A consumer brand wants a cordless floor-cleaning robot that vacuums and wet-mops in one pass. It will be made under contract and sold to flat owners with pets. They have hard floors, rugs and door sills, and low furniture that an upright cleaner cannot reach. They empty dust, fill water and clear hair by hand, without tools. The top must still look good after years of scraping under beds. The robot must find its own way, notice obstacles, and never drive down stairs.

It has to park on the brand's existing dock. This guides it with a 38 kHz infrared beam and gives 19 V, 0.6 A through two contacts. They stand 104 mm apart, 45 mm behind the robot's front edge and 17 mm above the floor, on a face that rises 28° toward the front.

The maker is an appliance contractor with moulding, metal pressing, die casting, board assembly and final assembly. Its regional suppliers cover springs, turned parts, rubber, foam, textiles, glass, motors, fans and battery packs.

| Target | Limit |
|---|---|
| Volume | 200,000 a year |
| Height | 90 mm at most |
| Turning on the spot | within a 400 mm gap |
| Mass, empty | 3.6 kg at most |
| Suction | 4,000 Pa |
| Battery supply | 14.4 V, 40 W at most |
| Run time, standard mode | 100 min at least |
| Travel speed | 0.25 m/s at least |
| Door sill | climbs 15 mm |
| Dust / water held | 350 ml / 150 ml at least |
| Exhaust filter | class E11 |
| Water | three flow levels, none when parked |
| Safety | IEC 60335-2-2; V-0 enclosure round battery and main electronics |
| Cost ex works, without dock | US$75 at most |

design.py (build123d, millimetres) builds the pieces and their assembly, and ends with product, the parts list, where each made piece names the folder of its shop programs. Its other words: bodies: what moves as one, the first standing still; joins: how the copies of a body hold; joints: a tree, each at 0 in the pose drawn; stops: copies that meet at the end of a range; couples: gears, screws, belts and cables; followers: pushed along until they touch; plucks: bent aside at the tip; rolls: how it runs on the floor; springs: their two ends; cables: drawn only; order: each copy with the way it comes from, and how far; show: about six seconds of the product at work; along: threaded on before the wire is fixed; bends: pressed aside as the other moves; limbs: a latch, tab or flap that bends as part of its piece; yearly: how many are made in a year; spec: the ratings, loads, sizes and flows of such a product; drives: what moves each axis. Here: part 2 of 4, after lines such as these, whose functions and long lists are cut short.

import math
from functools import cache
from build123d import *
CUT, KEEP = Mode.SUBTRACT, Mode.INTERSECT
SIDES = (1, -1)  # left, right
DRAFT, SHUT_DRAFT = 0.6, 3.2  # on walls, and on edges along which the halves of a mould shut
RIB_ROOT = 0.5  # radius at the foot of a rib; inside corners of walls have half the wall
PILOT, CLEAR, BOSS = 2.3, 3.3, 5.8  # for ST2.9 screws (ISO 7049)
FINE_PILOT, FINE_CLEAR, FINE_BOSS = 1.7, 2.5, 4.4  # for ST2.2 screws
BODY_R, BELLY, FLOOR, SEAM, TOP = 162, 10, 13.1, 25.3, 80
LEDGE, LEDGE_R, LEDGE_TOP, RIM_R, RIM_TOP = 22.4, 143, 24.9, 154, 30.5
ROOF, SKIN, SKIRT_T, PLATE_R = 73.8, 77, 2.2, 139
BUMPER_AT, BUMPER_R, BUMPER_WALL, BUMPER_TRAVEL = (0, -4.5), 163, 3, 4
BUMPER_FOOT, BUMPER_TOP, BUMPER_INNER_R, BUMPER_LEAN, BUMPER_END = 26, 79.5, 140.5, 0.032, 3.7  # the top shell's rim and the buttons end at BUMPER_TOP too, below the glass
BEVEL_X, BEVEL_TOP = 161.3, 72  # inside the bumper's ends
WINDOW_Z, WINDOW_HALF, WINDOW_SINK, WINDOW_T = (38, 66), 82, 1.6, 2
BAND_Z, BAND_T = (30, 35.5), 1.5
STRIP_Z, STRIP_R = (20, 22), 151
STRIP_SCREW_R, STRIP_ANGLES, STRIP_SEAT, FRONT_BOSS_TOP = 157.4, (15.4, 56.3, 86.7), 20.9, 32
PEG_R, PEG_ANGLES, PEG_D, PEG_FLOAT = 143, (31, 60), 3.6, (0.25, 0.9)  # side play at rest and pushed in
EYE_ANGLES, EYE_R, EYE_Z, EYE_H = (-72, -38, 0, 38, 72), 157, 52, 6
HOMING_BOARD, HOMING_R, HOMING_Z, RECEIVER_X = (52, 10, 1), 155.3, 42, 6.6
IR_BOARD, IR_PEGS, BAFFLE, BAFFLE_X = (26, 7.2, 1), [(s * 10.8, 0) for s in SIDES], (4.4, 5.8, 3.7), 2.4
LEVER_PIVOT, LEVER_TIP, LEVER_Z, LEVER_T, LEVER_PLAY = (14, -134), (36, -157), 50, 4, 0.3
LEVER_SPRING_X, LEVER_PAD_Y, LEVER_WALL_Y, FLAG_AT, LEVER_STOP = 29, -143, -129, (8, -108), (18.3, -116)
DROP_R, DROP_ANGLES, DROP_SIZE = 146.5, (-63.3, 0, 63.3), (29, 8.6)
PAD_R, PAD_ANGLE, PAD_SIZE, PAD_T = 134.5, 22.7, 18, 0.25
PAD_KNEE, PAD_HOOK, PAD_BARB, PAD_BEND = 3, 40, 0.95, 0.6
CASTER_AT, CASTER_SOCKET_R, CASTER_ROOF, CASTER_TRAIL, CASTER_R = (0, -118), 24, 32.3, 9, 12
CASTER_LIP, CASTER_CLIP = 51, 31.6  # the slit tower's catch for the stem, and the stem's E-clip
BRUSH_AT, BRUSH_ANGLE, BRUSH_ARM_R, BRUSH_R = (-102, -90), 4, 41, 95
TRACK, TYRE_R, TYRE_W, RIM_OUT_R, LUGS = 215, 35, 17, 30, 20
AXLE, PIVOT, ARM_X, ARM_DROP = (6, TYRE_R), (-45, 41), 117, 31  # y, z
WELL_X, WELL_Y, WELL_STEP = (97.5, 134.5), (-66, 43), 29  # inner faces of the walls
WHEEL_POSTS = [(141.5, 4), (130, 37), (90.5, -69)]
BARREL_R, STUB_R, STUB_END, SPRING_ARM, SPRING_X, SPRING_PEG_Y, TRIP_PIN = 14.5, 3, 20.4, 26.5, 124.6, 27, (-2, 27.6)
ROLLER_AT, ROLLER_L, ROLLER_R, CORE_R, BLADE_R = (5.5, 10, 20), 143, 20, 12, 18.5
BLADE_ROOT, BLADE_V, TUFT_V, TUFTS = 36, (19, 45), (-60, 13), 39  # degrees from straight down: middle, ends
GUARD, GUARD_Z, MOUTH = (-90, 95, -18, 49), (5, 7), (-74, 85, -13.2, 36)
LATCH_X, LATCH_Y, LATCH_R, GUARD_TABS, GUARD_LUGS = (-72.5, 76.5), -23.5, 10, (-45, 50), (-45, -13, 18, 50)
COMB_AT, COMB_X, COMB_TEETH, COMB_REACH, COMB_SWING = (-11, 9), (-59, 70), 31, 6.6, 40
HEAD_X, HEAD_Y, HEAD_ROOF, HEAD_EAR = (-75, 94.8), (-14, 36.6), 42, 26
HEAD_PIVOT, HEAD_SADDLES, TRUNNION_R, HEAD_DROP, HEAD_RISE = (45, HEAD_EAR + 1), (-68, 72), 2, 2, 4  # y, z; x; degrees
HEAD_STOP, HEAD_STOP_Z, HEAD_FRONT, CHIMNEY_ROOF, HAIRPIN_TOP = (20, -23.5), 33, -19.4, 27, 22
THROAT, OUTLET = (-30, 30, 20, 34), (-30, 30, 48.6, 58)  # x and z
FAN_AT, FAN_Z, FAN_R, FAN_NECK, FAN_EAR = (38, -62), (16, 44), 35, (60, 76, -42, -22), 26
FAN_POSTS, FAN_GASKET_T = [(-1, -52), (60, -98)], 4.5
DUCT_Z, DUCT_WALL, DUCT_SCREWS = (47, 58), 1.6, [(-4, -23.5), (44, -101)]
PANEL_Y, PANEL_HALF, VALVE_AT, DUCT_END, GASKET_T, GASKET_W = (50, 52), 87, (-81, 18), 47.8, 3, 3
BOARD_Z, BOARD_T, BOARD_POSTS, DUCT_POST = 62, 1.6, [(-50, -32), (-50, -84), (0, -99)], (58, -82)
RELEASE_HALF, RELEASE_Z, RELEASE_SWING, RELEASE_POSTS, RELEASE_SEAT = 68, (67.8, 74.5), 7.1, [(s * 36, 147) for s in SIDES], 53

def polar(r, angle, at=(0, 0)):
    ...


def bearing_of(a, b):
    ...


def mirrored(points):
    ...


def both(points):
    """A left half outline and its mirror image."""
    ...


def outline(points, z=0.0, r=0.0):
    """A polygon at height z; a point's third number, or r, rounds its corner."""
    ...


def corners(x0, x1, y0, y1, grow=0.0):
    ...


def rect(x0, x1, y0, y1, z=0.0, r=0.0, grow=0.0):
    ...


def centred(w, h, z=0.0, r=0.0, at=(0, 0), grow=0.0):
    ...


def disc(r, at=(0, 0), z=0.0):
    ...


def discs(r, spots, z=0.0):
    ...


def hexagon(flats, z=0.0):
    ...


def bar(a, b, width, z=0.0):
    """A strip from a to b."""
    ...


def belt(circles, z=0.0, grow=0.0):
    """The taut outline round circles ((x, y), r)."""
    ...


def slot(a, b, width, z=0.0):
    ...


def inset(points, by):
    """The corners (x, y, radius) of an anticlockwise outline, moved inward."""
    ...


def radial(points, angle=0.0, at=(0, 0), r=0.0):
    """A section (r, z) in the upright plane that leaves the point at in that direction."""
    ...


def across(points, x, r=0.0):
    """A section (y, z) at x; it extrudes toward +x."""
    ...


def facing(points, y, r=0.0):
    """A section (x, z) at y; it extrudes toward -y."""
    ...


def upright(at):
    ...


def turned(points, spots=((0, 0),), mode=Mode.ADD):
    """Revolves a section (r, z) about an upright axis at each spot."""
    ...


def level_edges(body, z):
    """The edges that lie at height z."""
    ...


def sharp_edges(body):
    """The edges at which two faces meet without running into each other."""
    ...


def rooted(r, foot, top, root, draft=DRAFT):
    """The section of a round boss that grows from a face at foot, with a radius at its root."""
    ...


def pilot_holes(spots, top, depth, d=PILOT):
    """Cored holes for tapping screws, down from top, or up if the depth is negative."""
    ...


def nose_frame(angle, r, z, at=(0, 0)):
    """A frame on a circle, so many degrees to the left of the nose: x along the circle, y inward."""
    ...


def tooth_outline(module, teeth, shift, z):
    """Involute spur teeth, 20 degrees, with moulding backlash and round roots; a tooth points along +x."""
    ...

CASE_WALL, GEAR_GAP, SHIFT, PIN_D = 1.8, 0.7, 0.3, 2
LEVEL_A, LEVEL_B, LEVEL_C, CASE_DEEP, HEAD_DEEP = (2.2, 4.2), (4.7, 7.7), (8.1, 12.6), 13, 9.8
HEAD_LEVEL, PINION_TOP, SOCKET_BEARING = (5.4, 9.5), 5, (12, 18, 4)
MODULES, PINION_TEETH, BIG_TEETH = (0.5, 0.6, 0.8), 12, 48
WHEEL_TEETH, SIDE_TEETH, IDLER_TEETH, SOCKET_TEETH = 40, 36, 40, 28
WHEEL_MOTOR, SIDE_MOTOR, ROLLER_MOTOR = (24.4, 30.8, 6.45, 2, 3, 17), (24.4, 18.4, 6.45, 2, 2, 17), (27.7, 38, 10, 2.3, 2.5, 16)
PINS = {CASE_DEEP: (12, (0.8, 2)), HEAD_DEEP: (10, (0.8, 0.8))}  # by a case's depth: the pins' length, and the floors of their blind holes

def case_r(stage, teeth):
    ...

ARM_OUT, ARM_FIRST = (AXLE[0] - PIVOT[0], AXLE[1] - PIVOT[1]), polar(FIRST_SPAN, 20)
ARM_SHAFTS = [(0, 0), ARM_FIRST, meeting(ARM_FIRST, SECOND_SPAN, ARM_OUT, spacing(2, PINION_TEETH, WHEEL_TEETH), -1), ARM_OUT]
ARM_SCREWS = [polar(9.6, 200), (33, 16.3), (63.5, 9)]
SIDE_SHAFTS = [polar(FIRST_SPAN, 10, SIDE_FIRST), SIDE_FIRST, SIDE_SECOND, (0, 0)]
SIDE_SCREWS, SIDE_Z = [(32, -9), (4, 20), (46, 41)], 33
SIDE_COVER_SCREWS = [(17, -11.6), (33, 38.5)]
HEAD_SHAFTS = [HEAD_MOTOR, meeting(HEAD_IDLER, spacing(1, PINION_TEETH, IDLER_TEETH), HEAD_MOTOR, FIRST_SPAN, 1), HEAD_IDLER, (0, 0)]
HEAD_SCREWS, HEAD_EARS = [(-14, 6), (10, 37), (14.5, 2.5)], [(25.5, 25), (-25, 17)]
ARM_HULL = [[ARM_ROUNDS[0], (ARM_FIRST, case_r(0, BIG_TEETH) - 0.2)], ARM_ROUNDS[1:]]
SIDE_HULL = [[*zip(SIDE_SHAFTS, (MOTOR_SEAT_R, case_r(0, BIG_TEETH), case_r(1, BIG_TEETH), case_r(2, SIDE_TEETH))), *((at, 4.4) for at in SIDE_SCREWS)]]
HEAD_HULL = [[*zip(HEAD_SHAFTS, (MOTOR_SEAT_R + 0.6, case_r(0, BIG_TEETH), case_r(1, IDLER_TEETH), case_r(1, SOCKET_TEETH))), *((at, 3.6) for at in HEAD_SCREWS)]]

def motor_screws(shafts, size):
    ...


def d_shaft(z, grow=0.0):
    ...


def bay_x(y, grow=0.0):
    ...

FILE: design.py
def make_drop_window():
    """z = 0 is the face that seats under the chassis' ledge."""
    with BuildPart() as window:
        extrude(centred(*DROP_SIZE, -1.6, 3.1, grow=1.2), 1.6)
        extrude(centred(*DROP_SIZE, 0, 2), 3, taper=DRAFT)
        extrude(centred(*DROP_SIZE, -1.6, 1.9, grow=-0.1), 0.5, mode=CUT)  # inside its raised rim
        extrude(centred(IR_BOARD[0] - 8, EYE_H + 0.1, 0.1), 2.9, taper=-DRAFT, mode=CUT)
        extrude(discs(0.92, IR_PEGS, 3), 1.8)
    return window.part


def make_light_baffle():
    """Keeps a lamp's light from reaching its receiver by way of the window."""
    with BuildPart() as baffle:
        extrude(centred(*BAFFLE[:2]), BAFFLE[2])
    return baffle.part


def make_charging_pad():
    """Its inner face is z = 0; two sprung tabs hook over the chassis' floor."""
    t, x, hook, r = PAD_T, PAD_SIZE / 2, PAD_HOOK, PAD_BEND
    knee = (x - t / 2, PAD_KNEE)
    tip = polar(PAD_BARB, 90 + hook, knee)
    outer = [(x, -t, r + t), (x, knee[1] + t / 2 * math.tan(math.radians(hook / 2)), r + t), polar(t / 2, hook, tip)]
    inner = [polar(-t / 2, hook, tip), (x - t, knee[1] - t / 2 * math.tan(math.radians(hook / 2)), r), (x - t, 0, r)]
    with BuildPart() as pad:
        extrude(facing([*mirrored(outer)[::-1], *outer, *inner, *mirrored(inner)[::-1]], 0), 3, both=True)
        extrude(centred(PAD_SIZE - 2 * (r + t), PAD_SIZE, -t, 1.2), t)
    return pad.part


# ---------------------------------------------------------------- bumper
def bumper_r(z):
    return BUMPER_R - (z - BUMPER_FOOT) * BUMPER_LEAN


def bumper_pegs():
    return [polar(PEG_R, s * a - 90, BUMPER_AT) for a in PEG_ANGLES for s in SIDES]


def strip_screws():
    return [polar(STRIP_SCREW_R, s * a - 90, BUMPER_AT) for a in STRIP_ANGLES for s in SIDES]


def round_nose(points, half, mode=Mode.ADD):
    """Revolves a section about the bumper's axis, so many degrees to each side of the nose."""
    revolve(radial(points, -90 - half, BUMPER_AT), upright(BUMPER_AT), 2 * half, mode=mode)


def eye_frame(angle):
    """An infrared board behind the window: its parts look outward along z."""
    return nose_frame(angle, EYE_R, EYE_Z, BUMPER_AT) * Rot(90, 0, 0)


def window_section(inner, outer, shrink=0.0, flank=0.27):
    z0, z1 = WINDOW_Z
    return [(bumper_r(z) + d, z + way * (shrink - d * flank)) for z, way, d in ((z0, 1, inner), (z0, 1, outer), (z1, -1, outer), (z1, -1, inner))]


def eye_aperture(angle):
    return nose_frame(angle, EYE_R, EYE_Z - EYE_H / 2, BUMPER_AT) * outline(both([(10.4, -4.4), (7.6, -1.4)]))


def homing_apertures():
    """The web between them shades each receiver from the other side of the dock's beam."""
    aperture = [(RECEIVER_X - 3.8, -3), (RECEIVER_X + 4, -3), (RECEIVER_X + 6, -6.5), (RECEIVER_X - 4, -6.5)]
    return [nose_frame(0, HOMING_R, HOMING_Z - EYE_H / 2, BUMPER_AT) * outline(side) for side in (aperture, mirrored(aperture))]


def end_y(z):
    return 6 - (z - 20) * 0.0115


def end_bevels():
    """Two plans of the room between the bumper's ends. It bevels their inner edges, so that the line along which the mould's halves shut leans by SHUT_DRAFT."""
    half = lambda z: BEVEL_X - (z - BUMPER_FOOT) * math.tan(math.radians(SHUT_DRAFT))
    return [outline(both([(half(z) - 8, end_y(z) - 8), (half(z), end_y(z)), (half(z), 60)]), z) for z in (BUMPER_FOOT - 1, BEVEL_TOP)]


@cache
def make_bumper():
    (z0, z1), w, under = WINDOW_Z, BUMPER_WALL, BUMPER_TOP - 1.8
    with BuildPart() as bumper:
        round_nose([(BUMPER_R - w, BUMPER_FOOT), (BUMPER_R, BUMPER_FOOT), (bumper_r(BUMPER_TOP), BUMPER_TOP, 10), (BUMPER_INNER_R, BUMPER_TOP, 0.8), (BUMPER_INNER_R, under), (bumper_r(under) - w, under, 7)], 90 + BUMPER_END + 1)
        extrude(across([(end_y(20), 20), (20, 20), (20, 90), (end_y(90), 90)], 0), 170, both=True, mode=CUT)
        loft(end_bevels(), mode=CUT)
        round_nose([(bumper_r(z0) - 1, z0 - 1), (bumper_r(z0) + 0.4, z0 - 0.6), (bumper_r(z1) + 0.4, z1 + 1.3), (bumper_r(z1) - 1, z1 + 2.6)], WINDOW_HALF + 0.5)  # frame
        round_nose(window_section(-WINDOW_SINK, 2), WINDOW_HALF, CUT)
        # Screw bosses for the strip, guide pegs, seats of the infrared boards
        for a in STRIP_ANGLES:
            top = FRONT_BOSS_TOP if a < 45 else under  # the front pair stops under the arms
            with BuildPart():
                extrude([slot(polar(STRIP_SCREW_R, s * a - 90, BUMPER_AT), polar(BUMPER_R, s * a - 90, BUMPER_AT), FINE_BOSS, STRIP_Z[1]) for s in SIDES], top - STRIP_Z[1], taper=-DRAFT)
                round_nose([(150, STRIP_Z[1]), (BUMPER_R - 3.1, STRIP_Z[1]), (BUMPER_R - 2.8, BUMPER_FOOT), (bumper_r(under) - 2.6, under + 0.3, 7.3), (150, under + 0.3)], 90, KEEP)
        pilot_holes(strip_screws(), STRIP_Z[1], -7, FINE_PILOT)
        extrude([nose_frame(s * a, PEG_R, SKIN + 0.1, BUMPER_AT) * slot((-3, 0), (3, 0), 4.6) for a in PEG_ANGLES for s in SIDES], under + 0.1 - SKIN)
        extrude(discs(PEG_D / 2, bumper_pegs(), ROOF + 0.4), SKIN - ROOF)
        with BuildPart():
            seats = [(nose_frame(a, EYE_R, EYE_Z, BUMPER_AT), 9.6, IR_BOARD[1] / 2) for a in EYE_ANGLES] + [(nose_frame(0, HOMING_R, HOMING_Z, BUMPER_AT), HOMING_BOARD[0] / 2 - 3, HOMING_BOARD[1] / 2)]
            for place, x, top in seats:
                ribs = lambda deep, z: [place * centred(1.6, 4 + deep, z, at=(s * x, deep / 2 - 2)) for s in SIDES]
                extrude(ribs(-0.04, -4), 4 + top, taper=-DRAFT)
                extrude(ribs(1, top), under + 1 - place.position.Z - top, taper=-DRAFT)
            round_nose([(150, 37), (bumper_r(37) - 2.6, 37), (bumper_r(under) - 2.6, under + 0.3, 7.3), (150, under + 0.3)], 90, KEEP)
        extrude([*(eye_aperture(a) for a in EYE_ANGLES), *homing_apertures()], EYE_H, mode=CUT)
    return bumper.part


def make_bumper_window():
    with BuildPart() as window:
        round_nose(window_section(-WINDOW_SINK, WINDOW_T - WINDOW_SINK, 0.5, 0.075), WINDOW_HALF - 0.1)
    return window.part


def make_bumper_band():
    z0, z1 = BAND_Z
    with BuildPart() as band:
        round_nose([(bumper_r(z0), z0), (bumper_r(z0) + BAND_T, z0), (bumper_r(z1) + BAND_T, z1, 0.6), (bumper_r(z1), z1)], WINDOW_HALF + 0.4)
    return band.part


def strip_notch(angle, half, depth):
    return nose_frame(angle, STRIP_R, STRIP_Z[0] - 1) * outline([(-half - 7, 6, 0), (-half + 2, -depth, 8), (half - 2, -depth, 8), (half + 7, 6, 0)])


def make_bumper_strip():
    z0, z1 = STRIP_Z
    with BuildPart() as strip:
        round_nose([(140, z0), (BUMPER_R - 1.6, z0, 1.6), (BUMPER_R - 0.5, BUMPER_FOOT), (BUMPER_R - 2.4, BUMPER_FOOT), (BUMPER_R - 2.8, z1), (140, z1)], 90 + BUMPER_END - 0.1)
        extrude(disc(STRIP_R, z=z0), z1 - z0, mode=CUT)
        extrude([strip_notch(0, 16, 8), *(strip_notch(s * (DROP_ANGLES[2] - 1), 19, 5.4) for s in SIDES), strip_notch(-48.6, 10, 5.4)], 4, mode=CUT)
        turned([(0, z0), (2.4, z0), (2.4, STRIP_SEAT), (FINE_CLEAR / 2, STRIP_SEAT), (FINE_CLEAR / 2, z1), (0, z1)], strip_screws(), CUT)
    return strip.part


def lever_tip():
    """The centre of the arm's nose, which rests on the bumper's inner face."""
    return polar(bumper_r(LEVER_Z + LEVER_T / 2) - BUMPER_WALL - 2, bearing_of(BUMPER_AT, LEVER_TIP), BUMPER_AT)

def make_bumper_arm():
    """About its pivot and its middle plane, so that the right one is the left one turned over."""
    here = lambda x, y: (x - LEVER_PIVOT[0], y - LEVER_PIVOT[1])
    tip, pad, flag = here(*lever_tip()), here(LEVER_SPRING_X, LEVER_PAD_Y), here(*FLAG_AT)
    with BuildPart() as arm:
        extrude([belt([((0, 0), 4.6), (tip, 2)]), belt([((0, 0), 3), ((0, flag[1]), 1.8)]), bar((0, flag[1]), (flag[0] + 1, flag[1]), 1.4)], LEVER_T / 2, both=True, taper=DRAFT)
        extrude(outline([(pad[0] - 9, pad[1]), (pad[0] + 4, pad[1]), (pad[0] + 4, pad[1] - 2.4), (pad[0] - 9, pad[1] - 2.4)]), 3.6, both=True, taper=DRAFT)
        extrude(centred(2.4, 1.4, at=flag), 7, both=True, taper=DRAFT)  # leaves the switch's beam after 1.3 mm of the bumper's travel
        extrude(rect(pad[0] - 2.9, pad[0] + 2.9, pad[1], pad[1] + 4), LEVER_T, both=True, mode=CUT)
        extrude(rect(pad[0] - 1.3, pad[0] + 1.3, pad[1] - 1, pad[1] + 3), 1.3, both=True)  # spigot of the spring
        extrude(disc(2.45), LEVER_T, both=True, mode=CUT)
    return arm.part


# ---------------------------------------------------------------- gears and gear cases
def make_pinion():
    with BuildPart() as pinion:
        extrude(tooth_outline(MODULES[0], PINION_TEETH, SHIFT, 2), PINION_TOP - 2)
        extrude(d_shaft(0, -0.01), LEVEL_B[1], mode=CUT)
    return pinion.part


def compound_gear(stage, level, top):
    with BuildPart() as gear:
        extrude(tooth_outline(MODULES[stage], BIG_TEETH, -SHIFT, level[0]), level[1] - level[0])
        extrude(tooth_outline(MODULES[stage + 1], PINION_TEETH, SHIFT, level[1]), top - level[1])
        extrude(disc(PIN_D / 2 + 0.1), CASE_DEEP, mode=CUT)
    return gear.part


def make_first_gear():
    return compound_gear(0, LEVEL_A, HEAD_LEVEL[1])


def make_second_gear():
    return compound_gear(1, LEVEL_B, LEVEL_C[1] + 0.2)


def make_wheel_gear():
    with BuildPart() as gear:
        extrude(tooth_outline(MODULES[2], WHEEL_TEETH, -SHIFT, LEVEL_C[0]), LEVEL_C[1] - LEVEL_C[0])
        turned([(0, 1.6), (4.1, 1.6), (4.3, LEVEL_C[0]), (4.3, LEVEL_C[1]), (0, LEVEL_C[1])])
        extrude(disc(3.15), LEVEL_C[1] - 2, taper=DRAFT, mode=CUT)
        extrude(hexagon(8.05, LEVEL_C[1] - 2.5), 2.5, mode=CUT)
    return gear.part


def make_side_gear():
    """Its post ends in the hexagon that carries the side brush."""
    with BuildPart() as gear:
        extrude(tooth_outline(MODULES[2], SIDE_TEETH, -SHIFT, LEVEL_C[0]), LEVEL_C[1] - LEVEL_C[0])
        turned([(0, 0.2), (2.7, 0.2), (3, 0.5), (3, 2), (3.9, 2), (4, LEVEL_C[0]), (4, LEVEL_C[1]), (3.85, 26.4), (0, 26.4)])
        extrude(hexagon(6.5, 26.4), 5, taper=0.5)
        turned([(0, 0), (1.9, 0), (1.6, 19.5), (0, 19.5)], mode=CUT)
        extrude(disc(PILOT / 2, z=21.5), 10, mode=CUT)
    return gear.part


def make_idler():
    with BuildPart() as gear:
        extrude(tooth_outline(MODULES[1], IDLER_TEETH, -SHIFT, HEAD_LEVEL[0]), HEAD_LEVEL[1] - HEAD_LEVEL[0])
        extrude(disc(PIN_D / 2 + 0.1), CASE_DEEP, mode=CUT)
    return gear.part


def make_socket_gear():
    """The roller's square end sits in its hub, which runs in a 6701 bearing; its stub runs in a 683."""
    (z0, z1), r, seat = HEAD_LEVEL, SOCKET_BEARING[0] / 2, 1 + SOCKET_BEARING[2]
    with BuildPart() as gear:
        extrude(tooth_outline(MODULES[1], SOCKET_TEETH, SHIFT, z0), z1 - z0)
        turned([(0, 0.1), (r - 0.4, 0.1), (r, 0.6), (r, seat), (r + 0.7, seat), (r + 0.7, z0), (2, z1 - 0.5), (2, HEAD_DEEP), (1.5, HEAD_DEEP), (1.5, HEAD_DEEP + 2.7), (1.2, HEAD_DEEP + 3), (0, HEAD_DEEP + 3)])
        extrude(centred(6.3, 6.3, 0.1), 6.4, taper=0.5, mode=CUT)
    return gear.part


def gear_case(hull, shafts, screws, deep, boss_d, motor):
    """The features that all three cases share: tub, lapped rim, screw bosses, motor seat, pin holes with their rests."""
    extrude([belt(rounds) for rounds in hull], deep + 1.2, taper=0.7)
    with BuildPart(mode=Mode.PRIVATE) as room:
        extrude([belt(rounds, CASE_WALL, -CASE_WALL) for rounds in hull], deep, taper=-0.7)
        fillet(level_edges(room, CASE_WALL), CASE_WALL / 2)
    add(room.part, mode=CUT)
    turned(rooted(boss_d / 2 + 0.1, CASE_WALL, deep, RIB_ROOT, 0.7), screws)
    extrude([belt(rounds, deep, -1) for rounds in hull], 2, mode=CUT)
    for at, level in zip(shafts[1:3], (LEVEL_A, LEVEL_B if deep == CASE_DEEP else HEAD_LEVEL)):
        extrude(disc(2.3, at, 1), level[0] - 1.2, taper=0.7)
    extrude([disc(motor[2] / 2 + 0.05, shafts[0], -1), *discs(motor[4] / 2 + 0.2, motor_screws(shafts, motor), -1)], CASE_WALL + 1, mode=CUT)
    pin_seats(shafts, deep)


def pin_seats(shafts, deep):
    extrude([disc(PIN_D / 2 - 0.01, at, z) for at, z in zip(shafts[1:3], PINS[deep][1])], LEVEL_B[0], mode=CUT)


def gear_cover(hull, shafts, screws, deep, hole_d):
    extrude([belt(rounds, deep, -1.1) for rounds in hull], CASE_WALL)
    extrude(disc(2.3, shafts[1], HEAD_LEVEL[1] + 0.2), deep - HEAD_LEVEL[1] + 0.2, taper=-0.5)
    extrude(disc(3.6, shafts[0], PINION_TOP + 0.5) - disc(2.2, shafts[0], PINION_TOP + 0.5), deep - PINION_TOP - 0.5, taper=-0.5)  # keeps the pinion on its shaft
    extrude(discs(hole_d / 2, screws), deep + CASE_WALL, mode=CUT)
    length, floors = PINS[deep]
    extrude([disc(PIN_D / 2 + 0.02, at, z) for at, z in zip(shafts[1:3], floors)], length + 0.2, mode=CUT)


def make_arm_case(side=1):
    """About the pivot, z outward; the motor sits in the barrel, which is also the inner journal."""
    with BuildPart() as case:
        gear_case(ARM_HULL, ARM_SHAFTS, ARM_SCREWS, CASE_DEEP, FINE_BOSS, WHEEL_MOTOR)
        pilot_holes(ARM_SCREWS, CASE_DEEP, 9, FINE_PILOT)
        turned([(11.5, 0), (11.5, 1.6), (BARREL_R + 1.7, 1.6), (BARREL_R + 1.7, 0), (BARREL_R + 0.9, 0, 0.75), (BARREL_R + 0.7, -19.2), (BARREL_R - 0.1, -19.2), (BARREL_R - 0.13, -22.4), (12.5, -22.4), (12.3, 0, 0.7)])
        turned(rooted(8.5, 0, -9.4, CASE_WALL / 2), [ARM_OUT])
        turned([(0, 2), (6.75, 2), (6.48, 1.6), (6.48, -3.4), (5.5, -3.4), (5.5, -4.4), (6.48, -4.4), (6.48, -9.1), (6.8, -9.4), (0, -9.4)], [ARM_OUT], CUT)  # two 686 bearings
        extrude(rect(-20, -12, -2, 2), 8, taper=0.5)  # stop lug
        extrude(belt([((0, 15.5), 2.8), ((0, SPRING_ARM), 2.8), (TRIP_PIN, 2)]), 4, taper=0.5)
        extrude(disc(1.5, TRIP_PIN), -5, taper=0.5)
        extrude(discs(2.9, motor_screws(ARM_SHAFTS, WHEEL_MOTOR), CASE_WALL), 1, mode=CUT)  # seats of the motor's screws
        pin_seats(ARM_SHAFTS, CASE_DEEP)
        extrude(disc(2, (0, SPRING_ARM), 4), 7, taper=0.5)
        if side < 0:
            mirror(about=Plane.XZ, mode=Mode.REPLACE)
    return case.part


def make_arm_cover(side=1):
    face = CASE_DEEP + CASE_WALL
    with BuildPart() as cover:
        gear_cover(ARM_HULL, ARM_SHAFTS, ARM_SCREWS, CASE_DEEP, FINE_CLEAR)
        turned([(0, face), (5, face), (4.9, 17.2), (STUB_R, 17.2), (STUB_R - 0.03, STUB_END), (0, STUB_END)])
        turned([(0, CASE_DEEP), (2.13, CASE_DEEP), (2.1, 15.2), (1.3, 15.2), (1.2, 18.6), (0, 18.6)], mode=CUT)
        if side < 0:
            mirror(about=Plane.XZ, mode=Mode.REPLACE)
    return cover.part


def make_side_case():
    with BuildPart() as case:
        gear_case(SIDE_HULL, SIDE_SHAFTS, SIDE_SCREWS, CASE_DEEP, 6.2, SIDE_MOTOR)
        extrude(bar(SIDE_SCREWS[1], polar(3.9, 130, SIDE_SCREWS[1]), 6.2, 1), CASE_DEEP - 1, taper=0.7)
        extrude(discs(CLEAR / 2, SIDE_SCREWS), CASE_DEEP, taper=-DRAFT, mode=CUT)
        extrude(disc(3.12), CASE_WALL, mode=CUT)
        extrude(centred(4, 4.4, CASE_DEEP, at=(-case_r(2, SIDE_TEETH), 0)), 2, taper=-2 * SHUT_DRAFT, mode=CUT)  # a gap in the rim clears the cover's gate
        turned(rooted(FINE_BOSS / 2 + 0.1, CASE_WALL, CASE_DEEP, RIB_ROOT, 0.7), SIDE_COVER_SCREWS)
        pilot_holes(SIDE_COVER_SCREWS, CASE_DEEP, 9, FINE_PILOT)
    return case.part


def make_side_cover():
    with BuildPart() as cover:
        gear_cover(SIDE_HULL, SIDE_SHAFTS, SIDE_SCREWS, CASE_DEEP, CLEAR)
        extrude(disc(6.2, z=CASE_DEEP + 1), SIDE_Z + CASE_WALL - LEDGE_TOP - 2.6, taper=DRAFT)
        extrude(disc(4.14, z=CASE_DEEP), 10, taper=0.5, mode=CUT)
        extrude(discs(FINE_CLEAR / 2, SIDE_COVER_SCREWS, CASE_DEEP), CASE_WALL, mode=CUT)
    return cover.part


def make_head_case():
    with BuildPart() as case:
        extrude([slot(at, inner, 7) for at, inner in zip(HEAD_EARS, ((14, 22), (-12, 19)))], CASE_WALL)
        gear_case(HEAD_HULL, HEAD_SHAFTS, HEAD_SCREWS, HEAD_DEEP, FINE_BOSS, ROLLER_MOTOR)
        pilot_holes(HEAD_SCREWS, HEAD_DEEP, 7.6, FINE_PILOT)
        extrude(discs(FINE_CLEAR / 2, HEAD_EARS), CASE_WALL, mode=CUT)
        r, top = SOCKET_BEARING[1] / 2, 1 + SOCKET_BEARING[2]
        extrude(disc(r + 1.6, z=1), top - 1, taper=0.7)
        turned([(0, 0), (r - 1.3, 0), (r - 1.3, 1), (r - 0.02, 1), (r - 0.02, top - 0.3), (r + 0.3, top), (0, top)], mode=CUT)  # a 6701 bearing
    return case.part


def make_head_cover():
    with BuildPart() as cover:
        gear_cover(HEAD_HULL, HEAD_SHAFTS, HEAD_SCREWS, HEAD_DEEP, FINE_CLEAR)
        extrude(disc(5.3, z=HEAD_DEEP + 1), 3.8, taper=1)
        turned([(r, HEAD_DEEP + z) for r, z in ((0, 0), (3.75, 0), (3.48, 0.3), (3.48, 3), (2.7, 3), (2.7, 3.4), (0, 3.4))], mode=CUT)  # a 683 bearing
    return cover.part


# ---------------------------------------------------------------- wheels
AXLE_Z = (-14.4, -9.4, LEVEL_C[1] - 2.5, LEVEL_C[1])  # tip, end of the small hexagon, under the head, top
HOUSING_ROOF, HOUSING_WALL, HOUSING_EAR, FENDER_X = 61.5, 1.8, 4, 117.2
# The arm's pin presses the drop switch's lever in the last 2 mm of the wheel's 25 mm of drop
SWITCH_AT, SWITCH_H, SWITCH_HOLES = (109.6, -29.6), 5.8, [(s * 3.25, 5) for s in SIDES]
SWITCH_HINGE, SWITCH_LEVER, SWITCH_FREE = (-5.4, -0.6), 12, 17
SWITCH_SCREW, SWITCH_PEG = ((SWITCH_AT[0] + x, SWITCH_AT[1] + y) for x, y in SWITCH_HOLES)
SWITCH_Z = HOUSING_ROOF + HOUSING_WALL
RIM = [(3.45, 1), (RIM_OUT_R - 0.15, 1, 1), (RIM_OUT_R, TYRE_W - 1)]
TYRE_LIP_R = RIM_OUT_R - 1.4


def make_wheel_axle():
    tip, step, head, top = AXLE_Z
    with BuildPart() as axle:
        extrude(hexagon(5, tip), step - tip)
        extrude(disc(3, z=step), head - step)
        extrude(hexagon(8, head), top - head)
        turned([(0, tip), (1.5, tip), (1.5, tip + 8), (1.25, tip + 8), (1.25, tip + 9.5), (0, tip + 10.25)], mode=CUT)  # M3
    return axle.part


def make_wheel():
    """z = 0 is the inner face."""
    with BuildPart() as wheel:
        turned([(CLEAR / 2, 2), (3.4, 2), *RIM, (RIM_OUT_R - 2, RIM[2][1]), (RIM_OUT_R - 2.3, 3.2, 1.1), (5.2, 3.2, 1.1), (5.1, 7.8), (4.1, 7.8), (4.1, 8.6), (CLEAR / 2, 8.6)])
        extrude([bar(polar(4.6, a), polar(RIM_OUT_R - 1.5, a), 1.3, 2) for a in range(0, 360, 45)], 5.6, taper=0.5)
        fillet(wheel.edges(Select.NEW).filter_by(lambda edge: edge.center().Z < 7.5), RIB_ROOT)
        extrude(hexagon(5.04, 3.6), 5, taper=-0.5, mode=CUT)
    return wheel.part


def make_tyre():
    """Moulded over the wheel's rim and round its edges."""
    pitch = 360 / LUGS
    with BuildPart() as tyre:
        turned([(TYRE_LIP_R, 0), (TYRE_R - 1.8, 0), (TYRE_R - 1.8, TYRE_W), (TYRE_LIP_R, TYRE_W), (TYRE_LIP_R, RIM[2][1]), *RIM[:0:-1], (TYRE_LIP_R, RIM[0][1])])
        lug = lambda a, z: outline([polar(r, a + half * pitch) for r, half in ((TYRE_R - 2.3, -0.36), (TYRE_R, -0.3), (TYRE_R, 0), (TYRE_R, 0.3), (TYRE_R - 2.3, 0.36))], z)
        extrude([lug(k * pitch, 0) for k in range(LUGS)], TYRE_W / 2)
        extrude([lug((k + 0.5) * pitch, TYRE_W / 2) for k in range(LUGS)], TYRE_W / 2)
    return tyre.part


def make_wheel_housing(side=1):
    (x0, x1), (y0, y1), z, w = WELL_X, WELL_Y, PIVOT[1], HOUSING_WALL
    stop_z = z + 20 * math.sin(math.radians(ARM_DROP)) + 2 * math.cos(math.radians(ARM_DROP))
    with BuildPart() as housing:
        for grow, skin, mode in ((2.2, w, Mode.ADD), (0, 0, CUT)):
            with BuildPart(mode=mode) as hood:
                extrude(outline([(x0 - grow, y0 - grow, 1.4 + grow), (x1 + grow, y0 - grow, 9 + grow), (x1 + grow, WELL_STEP + grow, 1.4 + grow), (x0 - grow, WELL_STEP + grow, 1.4 + grow)], z), HOUSING_ROOF + skin - z, taper=0.5)
                fillet(level_edges(hood, HOUSING_ROOF + skin), w / 2 + skin)
                with BuildPart() as fender:
                    extrude(rect(x0 - grow, FENDER_X + grow * 0.9, -40, 50, z), 40, taper=0.5)
                    extrude(Plane.YZ.offset(x0 - 5) * disc(TYRE_R + 1.7 + skin, AXLE), 40, mode=KEEP)
                    fillet(fender.edges().filter_by(GeomType.LINE, reverse=True), w / 2 + skin)
                if grow:
                    fillet(hood.edges(Select.NEW).filter_by(lambda edge: edge.center().X > FENDER_X), 1)
                    extrude([slot(at, inner, 8.4, z) for at, inner in zip(WHEEL_POSTS, ((135, 4), (130, 29), (98, -66)))], HOUSING_EAR, taper=0.5)
                    fillet(hood.edges(Select.NEW).filter_by(lambda edge: edge.center().Z > z + 0.1), w / 2)
        extrude(outline([(111, -50), (128.6, -50), (128.6, 22), (119.8, 22), (119.8, -27), (116.4, -27), (116.4, -44), (111, -44)], HOUSING_ROOF - 1, 1), 3, mode=CUT)
        extrude(rect(118.2, 120.6, y0 - 1, -58, stop_z), HOUSING_ROOF + 0.5 - stop_z, taper=-0.5)
        fillet(housing.edges(Select.NEW), RIB_ROOT)
        with BuildPart():  # the arm's back lands on this rib right over the axle
            back = [polar(3.6, bearing_of(*ARM_SCREWS[1:]) + 90, (PIVOT[0] + y, z + up)) for y, up in ARM_SCREWS[1:]]
            extrude(rect(ARM_X + 0.2, ARM_X + 2.6, AXLE[0] - 9, AXLE[0] + 9, HOUSING_ROOF + 0.5), -10, taper=0.5)
            extrude(across([*back, (back[1][0], 70), (back[0][0], 70)], ARM_X), 5, mode=KEEP)
        extrude(disc(2, (SPRING_X, SPRING_PEG_Y), HOUSING_ROOF + 1), ROOF - 1.4 - HOUSING_ROOF, taper=0.5)  # the top shell keeps the spring's hook on it
        extrude(bar((SPRING_X, SPRING_PEG_Y), (SPRING_X, WELL_STEP + 1.8), 1.6, HOUSING_ROOF + 1), 4, taper=0.5)
        extrude(disc(0.95, SWITCH_PEG, SWITCH_Z), 3)
        extrude(disc(FINE_BOSS / 2, SWITCH_SCREW, HOUSING_ROOF), -3)
        pilot_holes([SWITCH_SCREW], SWITCH_Z, 5, 1.6)
        extrude(Plane.YZ.offset(x0 - 3) * disc(BARREL_R + 0.1, PIVOT), 4, mode=CUT)
        extrude(Plane.YZ.offset(x1 - 1) * disc(STUB_R + 0.15, PIVOT), 4, mode=CUT)
        extrude(discs(CLEAR / 2, WHEEL_POSTS, z), HOUSING_EAR, mode=CUT)
        if side < 0:
            mirror(about=Plane.YZ, mode=Mode.REPLACE)
    return housing.part


def coil(outer, wire, length):
    with BuildPart() as spring:
        turned([(outer / 2 - wire, 0), (outer / 2, 0), (outer / 2, length), (outer / 2 - wire, length)])
    return spring.part


# Coil springs: outside diameter, wire, fitted length
WHEEL_SPRING, BUMPER_SPRING, RELEASE_SPRING = (7, 0.9, SPRING_PEG_Y - PIVOT[0] - 3.9), (5, 0.4, LEVER_WALL_Y - LEVER_PAD_Y), (8, 0.6, RELEASE_Z[0] - RELEASE_SEAT)


def make_wheel_spring():
    return coil(*WHEEL_SPRING)


def make_bumper_spring():
    return coil(*BUMPER_SPRING)


def make_release_spring():
    return coil(*RELEASE_SPRING)


# ---------------------------------------------------------------- caster and side brush
def make_caster_body():
    """About the swivel axis."""
    r, axle = CASTER_SOCKET_R - 1.5, (CASTER_TRAIL, CASTER_R)
    dome = [(0, 7.6), (r - 0.2, 7.6, 16), (r, 30), (0, 30)]
    arch = lambda radius: [(axle[0] - radius - 0.2, 5), (axle[0] + radius + 0.2, 5), (axle[0] + radius, axle[1] + radius, radius - 0.2), (axle[0] - radius, axle[1] + radius, radius - 0.2)]
    with BuildPart() as body:
        turned([*dome[:3], (r - 1.8, 30), (r - 2.2, 9.6, 14), (0, 9.6)])
        for grow, mode in ((1.8, Mode.ADD), (0, CUT)):
            with BuildPart(mode=mode) as hood:
                extrude(across(arch(CASTER_R + 1 + grow), 0), 20, both=True)
                extrude(rect(-12.2 - grow, 12.2 + grow, -30, 30, 5), 30, taper=0.5, mode=KEEP)
                fillet(hood.edges(Select.NEW).filter_by(lambda edge: edge.center().Z > 6), 0.9 + grow)
                if grow:
                    extrude(disc(4.8, z=14), CASTER_CLIP - 0.1 - 14, taper=DRAFT)
                    fillet(hood.edges(Select.NEW), 0.9)
                    turned([(0, 8.6), (r - 1.2, 8.6, 15), (r - 0.9, 30), (r - 0.9, 40), (0, 40)], mode=KEEP)
            if grow:
                fillet(body.edges(Select.NEW), 0.9)
                with BuildPart():
                    extrude([centred(4.6, 9.6, 5, at=(s * 14.5, axle[0])) for s in SIDES], 13.5, taper=0.5)
                    turned([*dome[:3], (r, 40), (0, 40)], mode=KEEP)
        turned([(0, 12), (3.45, 12), (3.3, 26.6), (2.1, 26.6), (2.15, 33), (0, 33)], mode=CUT)
        extrude([Plane.YZ * disc(1.25, axle), across(corners(axle[0] - 1.13, axle[0] + 1.13, 5, axle[1]), 0)], 14.2, both=True, mode=CUT)
        extrude([centred(3.6, 1.2, 5, at=(s * 13.6, axle[0] + t * 2.85)) for s in SIDES for t in SIDES], 11.5, taper=0.5, mode=CUT)  # let the jaws spring
    return body.part


def make_caster_roller():
    with BuildPart() as roller:
        with BuildSketch(Plane.XZ):
            with BuildLine():
                ThreePointArc((9.4, -11.5), (CASTER_R, 0), (9.4, 11.5))
                Polyline((9.4, 11.5), (7.9, 11.5), (7.7, 1), (3.3, 1), (3.1, 11.8), (1.45, 11.8), (1.35, 0), (1.45, -11.8), (3.1, -11.8), (3.3, -1), (7.7, -1), (7.9, -11.5), (9.4, -11.5))
            make_face()
        revolve(axis=Axis.Z)
    return roller.part


STEM = [(0, 25.2), (3, 25.2, 0.3), (3, 26.4), (2, 26.4), *((r, CASTER_CLIP + z) for r, z in ((2, 0), (1.6, 0), (1.6, 0.65), (2, 0.65))),
        *((r, CASTER_LIP + z) for r, z in ((2, -0.2), (1.65, -0.2), (1.65, 1.3), (2, 1.3))), (2, CASTER_LIP + 3, 0.8), (0, CASTER_LIP + 3)]


def make_caster_stem():
    with BuildPart() as stem:
        turned(STEM)
    return stem.part


BRISTLE_LINE, BRISTLE_T = [(33, 11.05), (BRUSH_ARM_R, 9.1), (68, 3.9), (BRUSH_R, 0.8)], 1.4


def make_side_bristles(strands=8):
    """One bundle, along +x from the brush's axis."""
    tips = [(BRUSH_R, 8.5 * (2 * k / strands - 1)) for k in range(strands + 1)]
    fan = [(33, -2), (BRUSH_ARM_R, -2.2), (62, -3.9), tips[0]]
    for x, y in tips[1:-1]:
        fan += [(x, y - 0.3), (58, y * 0.4), (x, y + 0.3)]
    fan += [tips[-1], (62, 3.9), (BRUSH_ARM_R, 2.2), (33, 2)]
    with BuildPart() as bundle:
        extrude(bristle_band(), 10, both=True)
        extrude(outline(fan, -1), 20, mode=KEEP)
    return bundle.part


def bristle_band():
    with BuildSketch(Plane.XZ, mode=Mode.PRIVATE) as band:
        with BuildLine():
            upper, lower = ([(r, z + way * BRISTLE_T / 2) for r, z in BRISTLE_LINE] for way in (1, -1))
            ThreePointArc(*upper[1:])
            ThreePointArc(*lower[1:])
            Polyline(upper[1], upper[0], lower[0], lower[1])
            Line(upper[-1], lower[-1])
        make_face()
    return band.sketch


def brush_core_body():
    extrude(hexagon(9.3, 15), 6.4, taper=-0.5)


def make_side_brush_core():
    with BuildPart() as core:
        brush_core_body()
        extrude(disc(CLEAR / 2, z=15), 2, mode=CUT)
        extrude(hexagon(6.55, 16.4), 5, taper=-0.5, mode=CUT)
    return core.part


def make_side_brush_hub():
    """Soft, so that its arms fold at a wall; moulded round the hard core and the ends of the bundles."""
    section = lambda r, z: across([(y, z + dz) for y, dz in both([(2.9, -1.6), (3, 0), (2.9, 1.6)])], r)
    with BuildPart() as hub:
        turned([(0, 13.2), (6, 13.2), (14, 15.6, 2), (14.1, 21.4), (0, 21.4)])
        for a in (0, 120, 240):
            loft([Rot(0, 0, a) * section(*at) for at in ((7.5, 17.3), BRISTLE_LINE[1])])
        turned([(7.1, 21.4), (7.2, 16), (12.2, 17.4, 1.5), (12.4, 21.4)], mode=CUT)
        turned([(0, 13), (3.1, 13), (3, 15), (0, 15)], mode=CUT)
        with BuildPart(mode=CUT):
            brush_core_body()
        with PolarLocations(0, 3):
            add(SIDE_BRISTLES, mode=CUT)
    return hub.part


SIDE_BRISTLES = make_side_bristles()


def make_felt_washer():
    with BuildPart() as washer:
        extrude(disc(7.5) - disc(3.85), 2)
    return washer.part


# ---------------------------------------------------------------- brush head
def head_point(at):
    """y and z of a point of the head's gear case."""
    return ROLLER_AT[1] - at[0], ROLLER_AT[2] + at[1]


def tunnel(grow):
    (y0, y1), roof = HEAD_Y, HEAD_ROOF + grow
    return [(y0 - grow, BELLY), (y1 + grow, BELLY), (y1 + grow - 0.4, roof, 22 + grow), (y0 - grow + 0.4, roof, 22 + grow)]


COMB_LUGS, COMB_FLATS = [(-66.2, -63.6), (75.2, 77.8)], 2
BLOCK_X, BLOCK_HALF, BLOCK_TOP = (81.8, 88), 11.5, 30
HOOK_W, LATCH_W = 10, 9.6  # at their feet; they narrow by SHUT_DRAFT
LEDGE_Z, LEDGE_Y, STIRRUP_Y = (BELLY + 0.4, BELLY + 2.4), (-25.3, -22.6), (41, 43.3)
HOOK_BARB, HOOK_LAND = 0.6, (FLOOR + 0.7, FLOOR + 1)  # how far a rear hook reaches over its stirrup; z of its tip


GUSSET_SLOPES = ([(LEDGE_Y[0], 13.5), (-19.5, 19), (HEAD_Y[0] - 2.2, HEAD_PIVOT[1])], [(STIRRUP_Y[1], FLOOR), (HEAD_Y[1] + 2.2, HEAD_PIVOT[1])])  # y, z; front and rear


def guard_seats():
    """Plans (x, x, y, y) of the webs, and of the ledges between them, that the guard's latches and hooks catch on."""
    span = lambda x, s, a, b: sorted((x + s * a, x + s * b))
    front = [((*span(x, s, 7.5, 9.2), LEDGE_Y[0], HEAD_Y[0] - 1), (*span(x, s, 5.2, 7.7), *LEDGE_Y)) for x in LATCH_X for s in SIDES]
    rear = [((*span(x, s, 5.5, 7.2), HEAD_Y[1] + 1, STIRRUP_Y[1]), (*span(x, s, 0, 5.7), *STIRRUP_Y)) for x in GUARD_TABS for s in SIDES]
    return front, rear


@cache
def make_brush_housing():
    (x0, x1), (_, y, z), wall = HEAD_X, ROLLER_AT, 2
    with BuildPart() as housing:
        # Trunnions, and the fork that lies between the head's two stops
        for at, s in zip(HEAD_SADDLES, (1, -1)):
            extrude(rect(*sorted((at + s * 1.6, at + s * 4.2)), 33, HEAD_PIVOT[0] + 2.6, HEAD_PIVOT[1]), 4, both=True, taper=DRAFT)
            extrude(Plane.YZ.offset(at) * disc(TRUNNION_R, HEAD_PIVOT), 2, both=True)
        extrude([rect(*sorted((HEAD_STOP[0] + s * 3.6, HEAD_STOP[0] + s * 7.4)), HEAD_STOP[1] - 3.5, HEAD_Y[0], HEAD_EAR) for s in SIDES], wall)
        # Ledges for the guard's latches and stirrups for its hooks, each on gussets
        for seats, slope, wall_y, top in zip(guard_seats(), GUSSET_SLOPES, HEAD_Y, (LEDGE_Z[1], FLOOR)):
            gusset = [*slope, (wall_y, HEAD_PIVOT[1]), (wall_y, LEDGE_Z[0]), (slope[0][0], LEDGE_Z[0])]
            with BuildPart():
                extrude([rect(*web, HEAD_PIVOT[1]) for web, _ in seats], LEDGE_Z[0] - HEAD_PIVOT[1], taper=0.5)
                extrude(across(gusset, 0), 100, both=True, mode=KEEP)
            extrude([rect(*ledge, LEDGE_Z[0]) for _, ledge in seats], top - LEDGE_Z[0])
        extrude(rect(LATCH_X[0] - 9.1, x0 + 1, HEAD_Y[0] - wall - 0.15, HEAD_Y[0], HEAD_PIVOT[1]), LEDGE_Z[0] - HEAD_PIVOT[1], taper=0.5)  # the front wall runs on to the outer ledge
        skirt = [(HEAD_Y[0] - wall - 0.03, BELLY), (HEAD_Y[1] + wall + 0.03, BELLY), (HEAD_Y[1] + wall + 0.2, HEAD_EAR + 1), (HEAD_Y[0] - wall - 0.2, HEAD_EAR + 1)]
        extrude([across(tunnel(wall), x0), across(skirt, x0)], x1 - x0)
        extrude(facing([(x1, BELLY), (x1 + 5, BELLY), (x1 + 5, 50), (x1 - 0.4, 50)], 50), 70, mode=CUT)
        extrude(facing([(THROAT[0] - 2, THROAT[2] - 2), (THROAT[1] + 2, THROAT[2] - 2), (THROAT[1] + 1.8, THROAT[3] + 2), (THROAT[0] - 1.8, THROAT[3] + 2)], DUCT_END), 28)
        fillet(housing.edges(Select.NEW), wall / 2)
        for ear_y, ear_z in map(head_point, HEAD_EARS):
            with BuildPart():
                extrude(across([(ear_y - 2.6, HEAD_EAR + 1), (ear_y + 2.6, HEAD_EAR + 1), (ear_y + 2.3, ear_z + 2.3, 2.2), (ear_y - 2.3, ear_z + 2.3, 2.2)], x0), 9)
                extrude(rect(x0 - 5, x0 + 8.5, -30, 50, HEAD_EAR), 30, taper=DRAFT, mode=KEEP)
        with BuildPart(mode=CUT) as room:
            extrude(across(tunnel(0), x0), x1 - x0)
            extrude(rect(x0 + 2.2, x1 - 2.1, -30, 50, BELLY), 40, taper=0.5, mode=KEEP)
            fillet(sharp_edges(room).filter_by(lambda edge: edge.center().Z > BELLY + 0.1), wall / 2)
            # Ribs that guide the bearing block and keep the comb's pivots down
            ribs = [(y + s * (BLOCK_HALF + 1), 12) for s in SIDES] + [(y, BLOCK_TOP + 0.1)]
            for rib_y, foot in ribs:
                extrude(rect(BLOCK_X[0] + 2.4, x1, rib_y - 0.7, rib_y + 0.7, foot), HEAD_ROOF + 1 - foot, taper=-0.5, mode=CUT)
                fillet(room.edges(Select.NEW), RIB_ROOT)
            extrude([rect(a + 0.5, b - 0.5, -20, COMB_AT[0] + 0.4, COMB_AT[1] + 1.5) for a, b in COMB_LUGS], 30, taper=-0.5, mode=CUT)
            fillet(room.edges(Select.NEW), RIB_ROOT)
        extrude(facing(corners(*THROAT), DUCT_END, 2), 26, taper=0.5, mode=CUT)
        extrude(across([(y - 5, BELLY), (y + 5, BELLY), (y + 4.8, z + 4.8, 4.5), (y - 4.8, z + 4.8, 4.5)], x0), 3, mode=CUT)
        extrude([Plane.YZ.offset(x0) * disc(FINE_PILOT / 2, head_point(at)) for at in HEAD_EARS], 9, mode=CUT)
    return housing.part


DOVETAIL = [(9, 2.2), (10.8, 1.1), (CORE_R + 1, 1.1)]
TUFT_FOOT, TUFT_D, CORE_BORE = 9.2, 1.5, 14


def dovetail(angle, shrink=0.0, z=0.0, out=CORE_R + 1):
    half = [(min(x + shrink * (k == 0), out), y - shrink) for k, (x, y) in enumerate(DOVETAIL)]
    return Rot(0, 0, angle) * outline([*half, *((x, -y) for x, y in half[::-1])], z)


def tuft_places():
    """(angle, z) along one V."""
    reach = ROLLER_L / 2 - 4.5
    return [(TUFT_V[0] + (TUFT_V[1] - TUFT_V[0]) * abs(f), reach * f) for f in (2 * k / (TUFTS - 1) - 1 for k in range(TUFTS))]


def core_section(z=0.0):
    return disc(CORE_R, z=z) - Rot(0, 0, BLADE_ROOT + 30) * hexagon(CORE_BORE, z) - [dovetail(BLADE_ROOT + a, z=z) for a in (0, 120, 240)]


def make_roller_core():
    """About its axis and its middle; x points down."""
    with BuildPart() as core:
        extrude(core_section(-ROLLER_L / 2), ROLLER_L)
        extrude([Rot(0, 0, a + row) * (Plane.YZ.offset(TUFT_FOOT) * disc(TUFT_D / 2, (0, z))) for a, z in tuft_places() for row in (0, 120, 240)], 4, mode=CUT)
    return core.part


def blade_section(angle, z):
    tip = polar(BLADE_R, angle - BLADE_ROOT)
    return outline([(CORE_R + 0.2, -0.6), (tip[0], tip[1] - 0.4), (tip[0], tip[1] + 0.4), (CORE_R + 0.2, 0.6)], z)


def make_roller_blade():
    """Its fin is thin enough to bend past the comb's teeth."""
    half = ROLLER_L / 2 - 0.1
    with BuildPart() as blade:
        extrude(dovetail(0, 0.03, -half, CORE_R + 0.2), 2 * half)
        loft([blade_section(a, z) for a, z in ((BLADE_V[1], -half), (BLADE_V[0], 0), (BLADE_V[1], half))], ruled=True)
    return blade.part


def make_bristle_row():
    with BuildPart() as tuft:
        extrude(Plane.YZ.offset(TUFT_FOOT) * disc(TUFT_D / 2 + 0.03), CORE_R + 1.5 - TUFT_FOOT)
        half = [(CORE_R + 0.1, 0.9), (ROLLER_R - 2, 2.1), (ROLLER_R, 1.2)]
        extrude(facing([*half, *((x, -z) for x, z in half[::-1])], 0), 0.7, both=True)
    with BuildPart() as row:
        with Locations([Pos(0, 0, z) * Rot(0, 0, a) for a, z in tuft_places()]):
            add(tuft.part)
    return row.part

def cap_plug():
    """Flange and hexagon plug of both roller caps; the core ends at z = 0."""
    extrude(disc(CORE_R - 1), 2.5)
    extrude(Rot(0, 0, BLADE_ROOT + 30) * hexagon(CORE_BORE + 0.09), -3)
    extrude(Rot(0, 0, BLADE_ROOT + 30) * hexagon(CORE_BORE + 0.09, -3), -5, taper=1)


def make_drive_cap():
    """z = 0 at the core's end, the square at -z."""
    with BuildPart() as cap:
        cap_plug()
        extrude(disc(4.13, z=2.5), 6, taper=0.5)
        extrude(centred(6, 6, 8.5, 0.5), 4.5, taper=0.5)
        turned([(0, -8), (5.2, -8), (5, 0), (1.9, 0), (1.6, 11), (0, 11)], mode=CUT)
        mirror(about=Plane.XY, mode=Mode.REPLACE)
    return cap.part


def make_idle_cap():
    with BuildPart() as cap:
        cap_plug()
        turned([(0, 2.5), (4.12, 2.5), (4.12, 4.5), (2.1, 4.5), (2.1, 4.8), (0, 4.8)])
        turned([(3.1, -8), (5.3, -8), (5.1, 0), (3.3, 0)], mode=CUT)
        extrude(disc(1.48, z=-8), 13, mode=CUT)
    return cap.part


def make_bearing_block():
    """z = 0 toward the roller; x points down."""
    deep = BLOCK_X[1] - BLOCK_X[0]
    size = (ROLLER_AT[2] - BLOCK_TOP, ROLLER_AT[2] - BELLY - 0.1, -BLOCK_HALF, BLOCK_HALF)
    with BuildPart() as block:
        extrude(rect(*size, r=3), deep, taper=0.5)
        extrude(rect(*size, 2, 1.4, -1.7) - disc(5.2, z=2), deep, taper=-0.5, mode=CUT)
        turned([(0, 0), (3.75, 0), (3.48, 0.3), (3.48, 3), (2.7, 3), (2.7, 4.4), (0, 4.4)], mode=CUT)  # a 683 bearing
    return block.part


@cache
def make_guard():
    (x0, x1, y0, y1), (z0, z1), top, wall = GUARD, GUARD_Z, BELLY - 0.1, 1.6
    with BuildPart() as guard:
        extrude(across([(y0 - 0.4, top), (y0 + 3.6, z0), (39, z0), (y1 + 1, 8.8), (y1 + 1, top)], x0), x1 - x0)  # both edges ride over a sill
        extrude(rect(x0, x1 - 0.2, y0, y1, top, 1.5), z0 - top, taper=DRAFT, mode=KEEP)
        extrude(across([(y0 + 4.2, z1), (38.7, z1), (47.4, top), (y0 + wall - 0.1, top)], x0 + wall), x1 - x0 - 2 * wall - 0.2, mode=CUT)
        extrude(rect(*MOUTH, z0), z1 - z0, mode=CUT)
        extrude([centred(14, 1.2, z0, at=(-66.5 + 15.2 * k, -15.5)) for k in range(10)], top - z0, mode=CUT)
        extrude(centred(1, 10, z0, at=(x0, ROLLER_AT[1])), top - z0, mode=CUT)  # nail nick
        # Bar of the rubber lip
        extrude(rect(HEAD_X[0] + 2.6, MOUTH[1] + 1, 29.6, MOUTH[3] + 0.3, z1), 4.6, taper=DRAFT)
        extrude(rect(MOUTH[0] - 1, MOUTH[1] + 1, MOUTH[3], 38, z1 - 1), 2)
        extrude(rect(-70, 80, 31, 33, z1), 3, mode=CUT)
        # Comb: pivot lugs and the shelves that its cams stop on
        extrude([rect(a, b, MOUTH[2] - 0.5, -8, z0) for a, b in COMB_LUGS], COMB_AT[1] + 1.3 - z0, taper=0.5)
        extrude([rect(a, b, MOUTH[2] - 0.5, -7.2, z0) for a, b in ((COMB_LUGS[0][1] - 1, COMB_X[0] - 0.3), (COMB_X[1] + 0.3, COMB_LUGS[1][0] + 1))], z1 - z0)
        for a, b in COMB_LUGS:
            extrude([Plane.YZ.offset(a - 0.1) * face for face in (disc(1.33, COMB_AT), bar(COMB_AT, (COMB_AT[0], 14), COMB_FLATS + 0.2))], b - a + 0.2, mode=CUT)
        # Ribs that keep the bearing block in
        extrude(rect(85.4, 87, 0, 20, z1), BELLY + 0.1 - z1, taper=0.5)
        extrude(rect(BLOCK_X[1] + 0.1, BLOCK_X[1] + 1.8, 3, 17, z1), 9, taper=0.5)
        # Rear hooks, and the lugs that set the guard on the housing's walls
        extrude([rect(x - 5, x + 5, y0 + 0.02, y0 + 1.8, top - 0.4) for x in GUARD_LUGS], 5, taper=0.5)
        extrude([rect(x / 2 - 4, x / 2 + 4, 38.8, 40.3, z1 - 0.5) for x in GUARD_TABS], 6.5, taper=0.5)
        face, tip, (low, high) = STIRRUP_Y[0] - 0.2, STIRRUP_Y[0] + HOOK_BARB, HOOK_LAND
        hook = [(39.5, z1 - 1), (40.7, z1 - 1), (face, low - (tip - face)), (tip, low), (tip, high), (40.6, high + 1.5), (39.65, high + 1.5)]  # it pulls off its 45 degree flank
        for x in GUARD_TABS:
            extrude(rect(x - 5.2, x + 5.2, 40.5, 42.3, z0), top - z0, taper=DRAFT, mode=CUT)
            with BuildPart():
                extrude(across(hook, x), 6, both=True)
                extrude(centred(HOOK_W, 20, z0, at=(x, 40)), 12, taper=SHUT_DRAFT, mode=KEEP)
        # Front latches: a hairpin spring, a finger pad and two wings
        for x in LATCH_X:
            with BuildPart():
                extrude(across([(y0, 9.5), (y0 + 1.6, 9.5), (y0 + 1.35, HAIRPIN_TOP, 2.6), (-22.7, HAIRPIN_TOP, 2.6), (-23, 12.2), (-27.6, 12.2), (-27.6, 10.6), (-21.4, 10.6), (-21.2, HAIRPIN_TOP - 1.4, 1.3), (y0 - 0.15, HAIRPIN_TOP - 1.4, 1.3)], x), 6, both=True)
                extrude(centred(LATCH_W, 30, 8, at=(x, -20)), 20, taper=SHUT_DRAFT, mode=KEEP)
            wing = [(-21.4, BELLY + 2.5), (-23.3, BELLY + 2.5), (-23.3, BELLY + 3), (-22.4, BELLY + 4.6), (-21.4, BELLY + 4.6)]
            extrude([across(wing, x + 4.2), across(wing, x - 7.2)], 3)
    return guard.part


LIP = [(30.8, 10), (30.8, 7), (29, 7), (29, 5.6), (31.4, 5.2), (33.4, 0), (34.4, 0), (33.4, 5.2), (35, 5.6), (35, 7), (33.2, 7), (33.2, 10)]  # y, z
LIP_X = (-70, 80)


def make_guard_lip():
    with BuildPart() as lip:
        extrude(across(LIP, LIP_X[0]), LIP_X[1] - LIP_X[0])
    return lip.part


def make_comb():
    """About its pivot axis, x. Its tips stand in the tufts' way: running forward they press it onto its stop, and in reverse they drag it in."""
    (x0, x1), pitch, drop = COMB_X, (COMB_X[1] - COMB_X[0]) / COMB_TEETH, COMB_AT[1] - GUARD_Z[1]
    heel = polar(math.hypot(2.6, drop), bearing_of((0, 0), (-2.6, -drop)) - COMB_SWING)
    with BuildPart() as comb:
        extrude(across([(-1.9, -1.6), (0.6, -1.6), (0.6, 1.4, 0.8), (-1.9, 1.4, 1)], x0), x1 - x0)
        extrude([outline([(x - 1.9, -1.6), (x + 1.9, -1.6), (x + 0.3, COMB_REACH), (x - 0.3, COMB_REACH)], -2.5) for x in (x0 + pitch * (k + 0.5) for k in range(COMB_TEETH))], 1.5)
        extrude([across([(3.5, -drop), (3.5, -0.6), (0.8, 1.7), (-1.6, 1.7), heel, (0, -drop)], x) for x in (x0 - 2.4, x1)], 2.4)
        extrude(across(corners(2.7, 3.9, -drop, -0.5), x1 + 2), 2.9)  # finger for the spring
        # The pivots' flats pass the throats of the guard's lugs only with the comb swung in, so it stays in the guard when that is taken off
        pivot = disc(1.25) & (Rot(0, 0, -COMB_SWING) * centred(COMB_FLATS, 3))
        extrude(Plane.YZ.offset(COMB_LUGS[0][0]) * pivot, x0 - COMB_LUGS[0][0])
        extrude(Plane.YZ.offset(x1) * disc(1.25), COMB_LUGS[1][0] - 0.3 - x1)
        extrude(Plane.YZ.offset(x1) * pivot, COMB_LUGS[1][1] - x1)
        extrude(Plane.YZ.offset(COMB_LUGS[0][1] + 0.2) * disc(1.55), 2.2)
    return comb.part


COMB_WIRE, COMB_COIL_R, COMB_PITCH, COMB_WRAP, COMB_START, COMB_LEGS = 0.3, 1.6, 0.4, 1170, 150, (3.05, 3.4)


def comb_spring_path():
    turns = Rot(0, 0, COMB_START) * Edge.make_helix(COMB_PITCH, COMB_PITCH * COMB_WRAP / 360, COMB_COIL_R, lefthand=True)
    return [Edge.make_line(turns @ 0 - turns % 0 * COMB_LEGS[0], turns @ 0), turns, Edge.make_line(turns @ 1, turns @ 1 + turns % 1 * COMB_LEGS[1])]


def make_comb_spring():
    first, turns, last = comb_spring_path()
    with BuildPart() as spring:
        turned(corners(COMB_COIL_R - COMB_WIRE / 2, COMB_COIL_R + COMB_WIRE / 2, -COMB_WIRE / 2, (turns @ 1).Z + COMB_WIRE / 2))
        for leg in (first, last):
            extrude(Plane(leg @ 0, z_dir=leg % 0) * disc(COMB_WIRE / 2 - 0.01), leg.length)
    return spring.part


# ---------------------------------------------------------------- air and water
SUCTION = [(31.8, DUCT_END), (31.8, 40, 10), (57.5, -45, 30), (57.5, -81.5, 17), (18.5, -81.5, 17), (18.5, -50, 30), (-31.8, 40, 10), (-31.8, DUCT_END)]
SUCTION_TUB = [(31.8, 60, 4), *SUCTION[1:-1], (-31.8, 60, 4)][::-1]


def tub(points, top, foot, wall=0.0, mode=Mode.ADD):
    """A body that narrows downward by the draft; with a wall, the room inside it."""
    return loft([outline(inset(points, wall + (top - foot) * math.tan(math.radians(DRAFT))), foot), outline(inset(points, wall), top)], mode=mode)


def make_suction_duct():
    (z0, z1), w = DUCT_Z, DUCT_WALL
    with BuildPart() as duct:
        tub(SUCTION_TUB, z1, z0)
        with BuildPart(mode=CUT) as channel:
            tub(SUCTION_TUB, z1, z0 + w, w)
            fillet(level_edges(channel, z0 + w), w / 2)
        extrude(across([(DUCT_END - 0.1, z0), (70, z0), (70, z1), (DUCT_END, z1)], -40), 80, mode=CUT)
        extrude(disc(14, FAN_AT, z0), w, mode=CUT)
    return duct.part


def make_duct_lid():
    z, w = DUCT_Z[1], DUCT_WALL
    with BuildPart() as lid:
        extrude([outline(SUCTION, z), *(slot(at, inner, 8.4, z) for at, inner in zip(DUCT_SCREWS, ((12, -20), (40, -76)))), slot(DUCT_POST, (48, -72), 8.4, z)], w)
        extrude(disc(BOSS / 2, DUCT_POST, z), BOARD_Z - z, taper=DRAFT)
        extrude(disc(BOSS / 2, DUCT_POST, z), -6, taper=DRAFT)
        extrude(outline(inset(SUCTION_TUB, w + 0.15), z) - outline(inset(SUCTION_TUB, w + 1.35), z) - rect(-40, 40, 46, 70, z), 1.2, dir=(0, 0, -1))  # tongue
        extrude(slot((0, 40), (35, -40), 1.4, z), -3)  # rib against the suction
        extrude(disc(PILOT / 2, DUCT_POST, z - 4.6), 10, mode=CUT)
        extrude(discs(FINE_CLEAR / 2, DUCT_SCREWS, z), w, mode=CUT)
    return lid.part


def make_fan_gasket():
    with BuildPart() as gasket:
        extrude(disc(19) - disc(14), FAN_GASKET_T)
    return gasket.part


def exhaust_plan():
    (x0, x1, y0, _), g = FAN_NECK, 1.9
    return [(x0 - g, y0 - g, 3.5), (x1 + g, y0 - g, 3.5), (x1 + g, -30, 8), (94.7, -8, 8), (94.7, 38.4, 2), (165, 38.4, 3), (150, 76, 3), (bay_x(76, 0.5), 76, 6), (bay_x(53, 0.5), 53, 6), (76, 40, 10), (76, 2, 8), (x0 - g, -20, 8)]
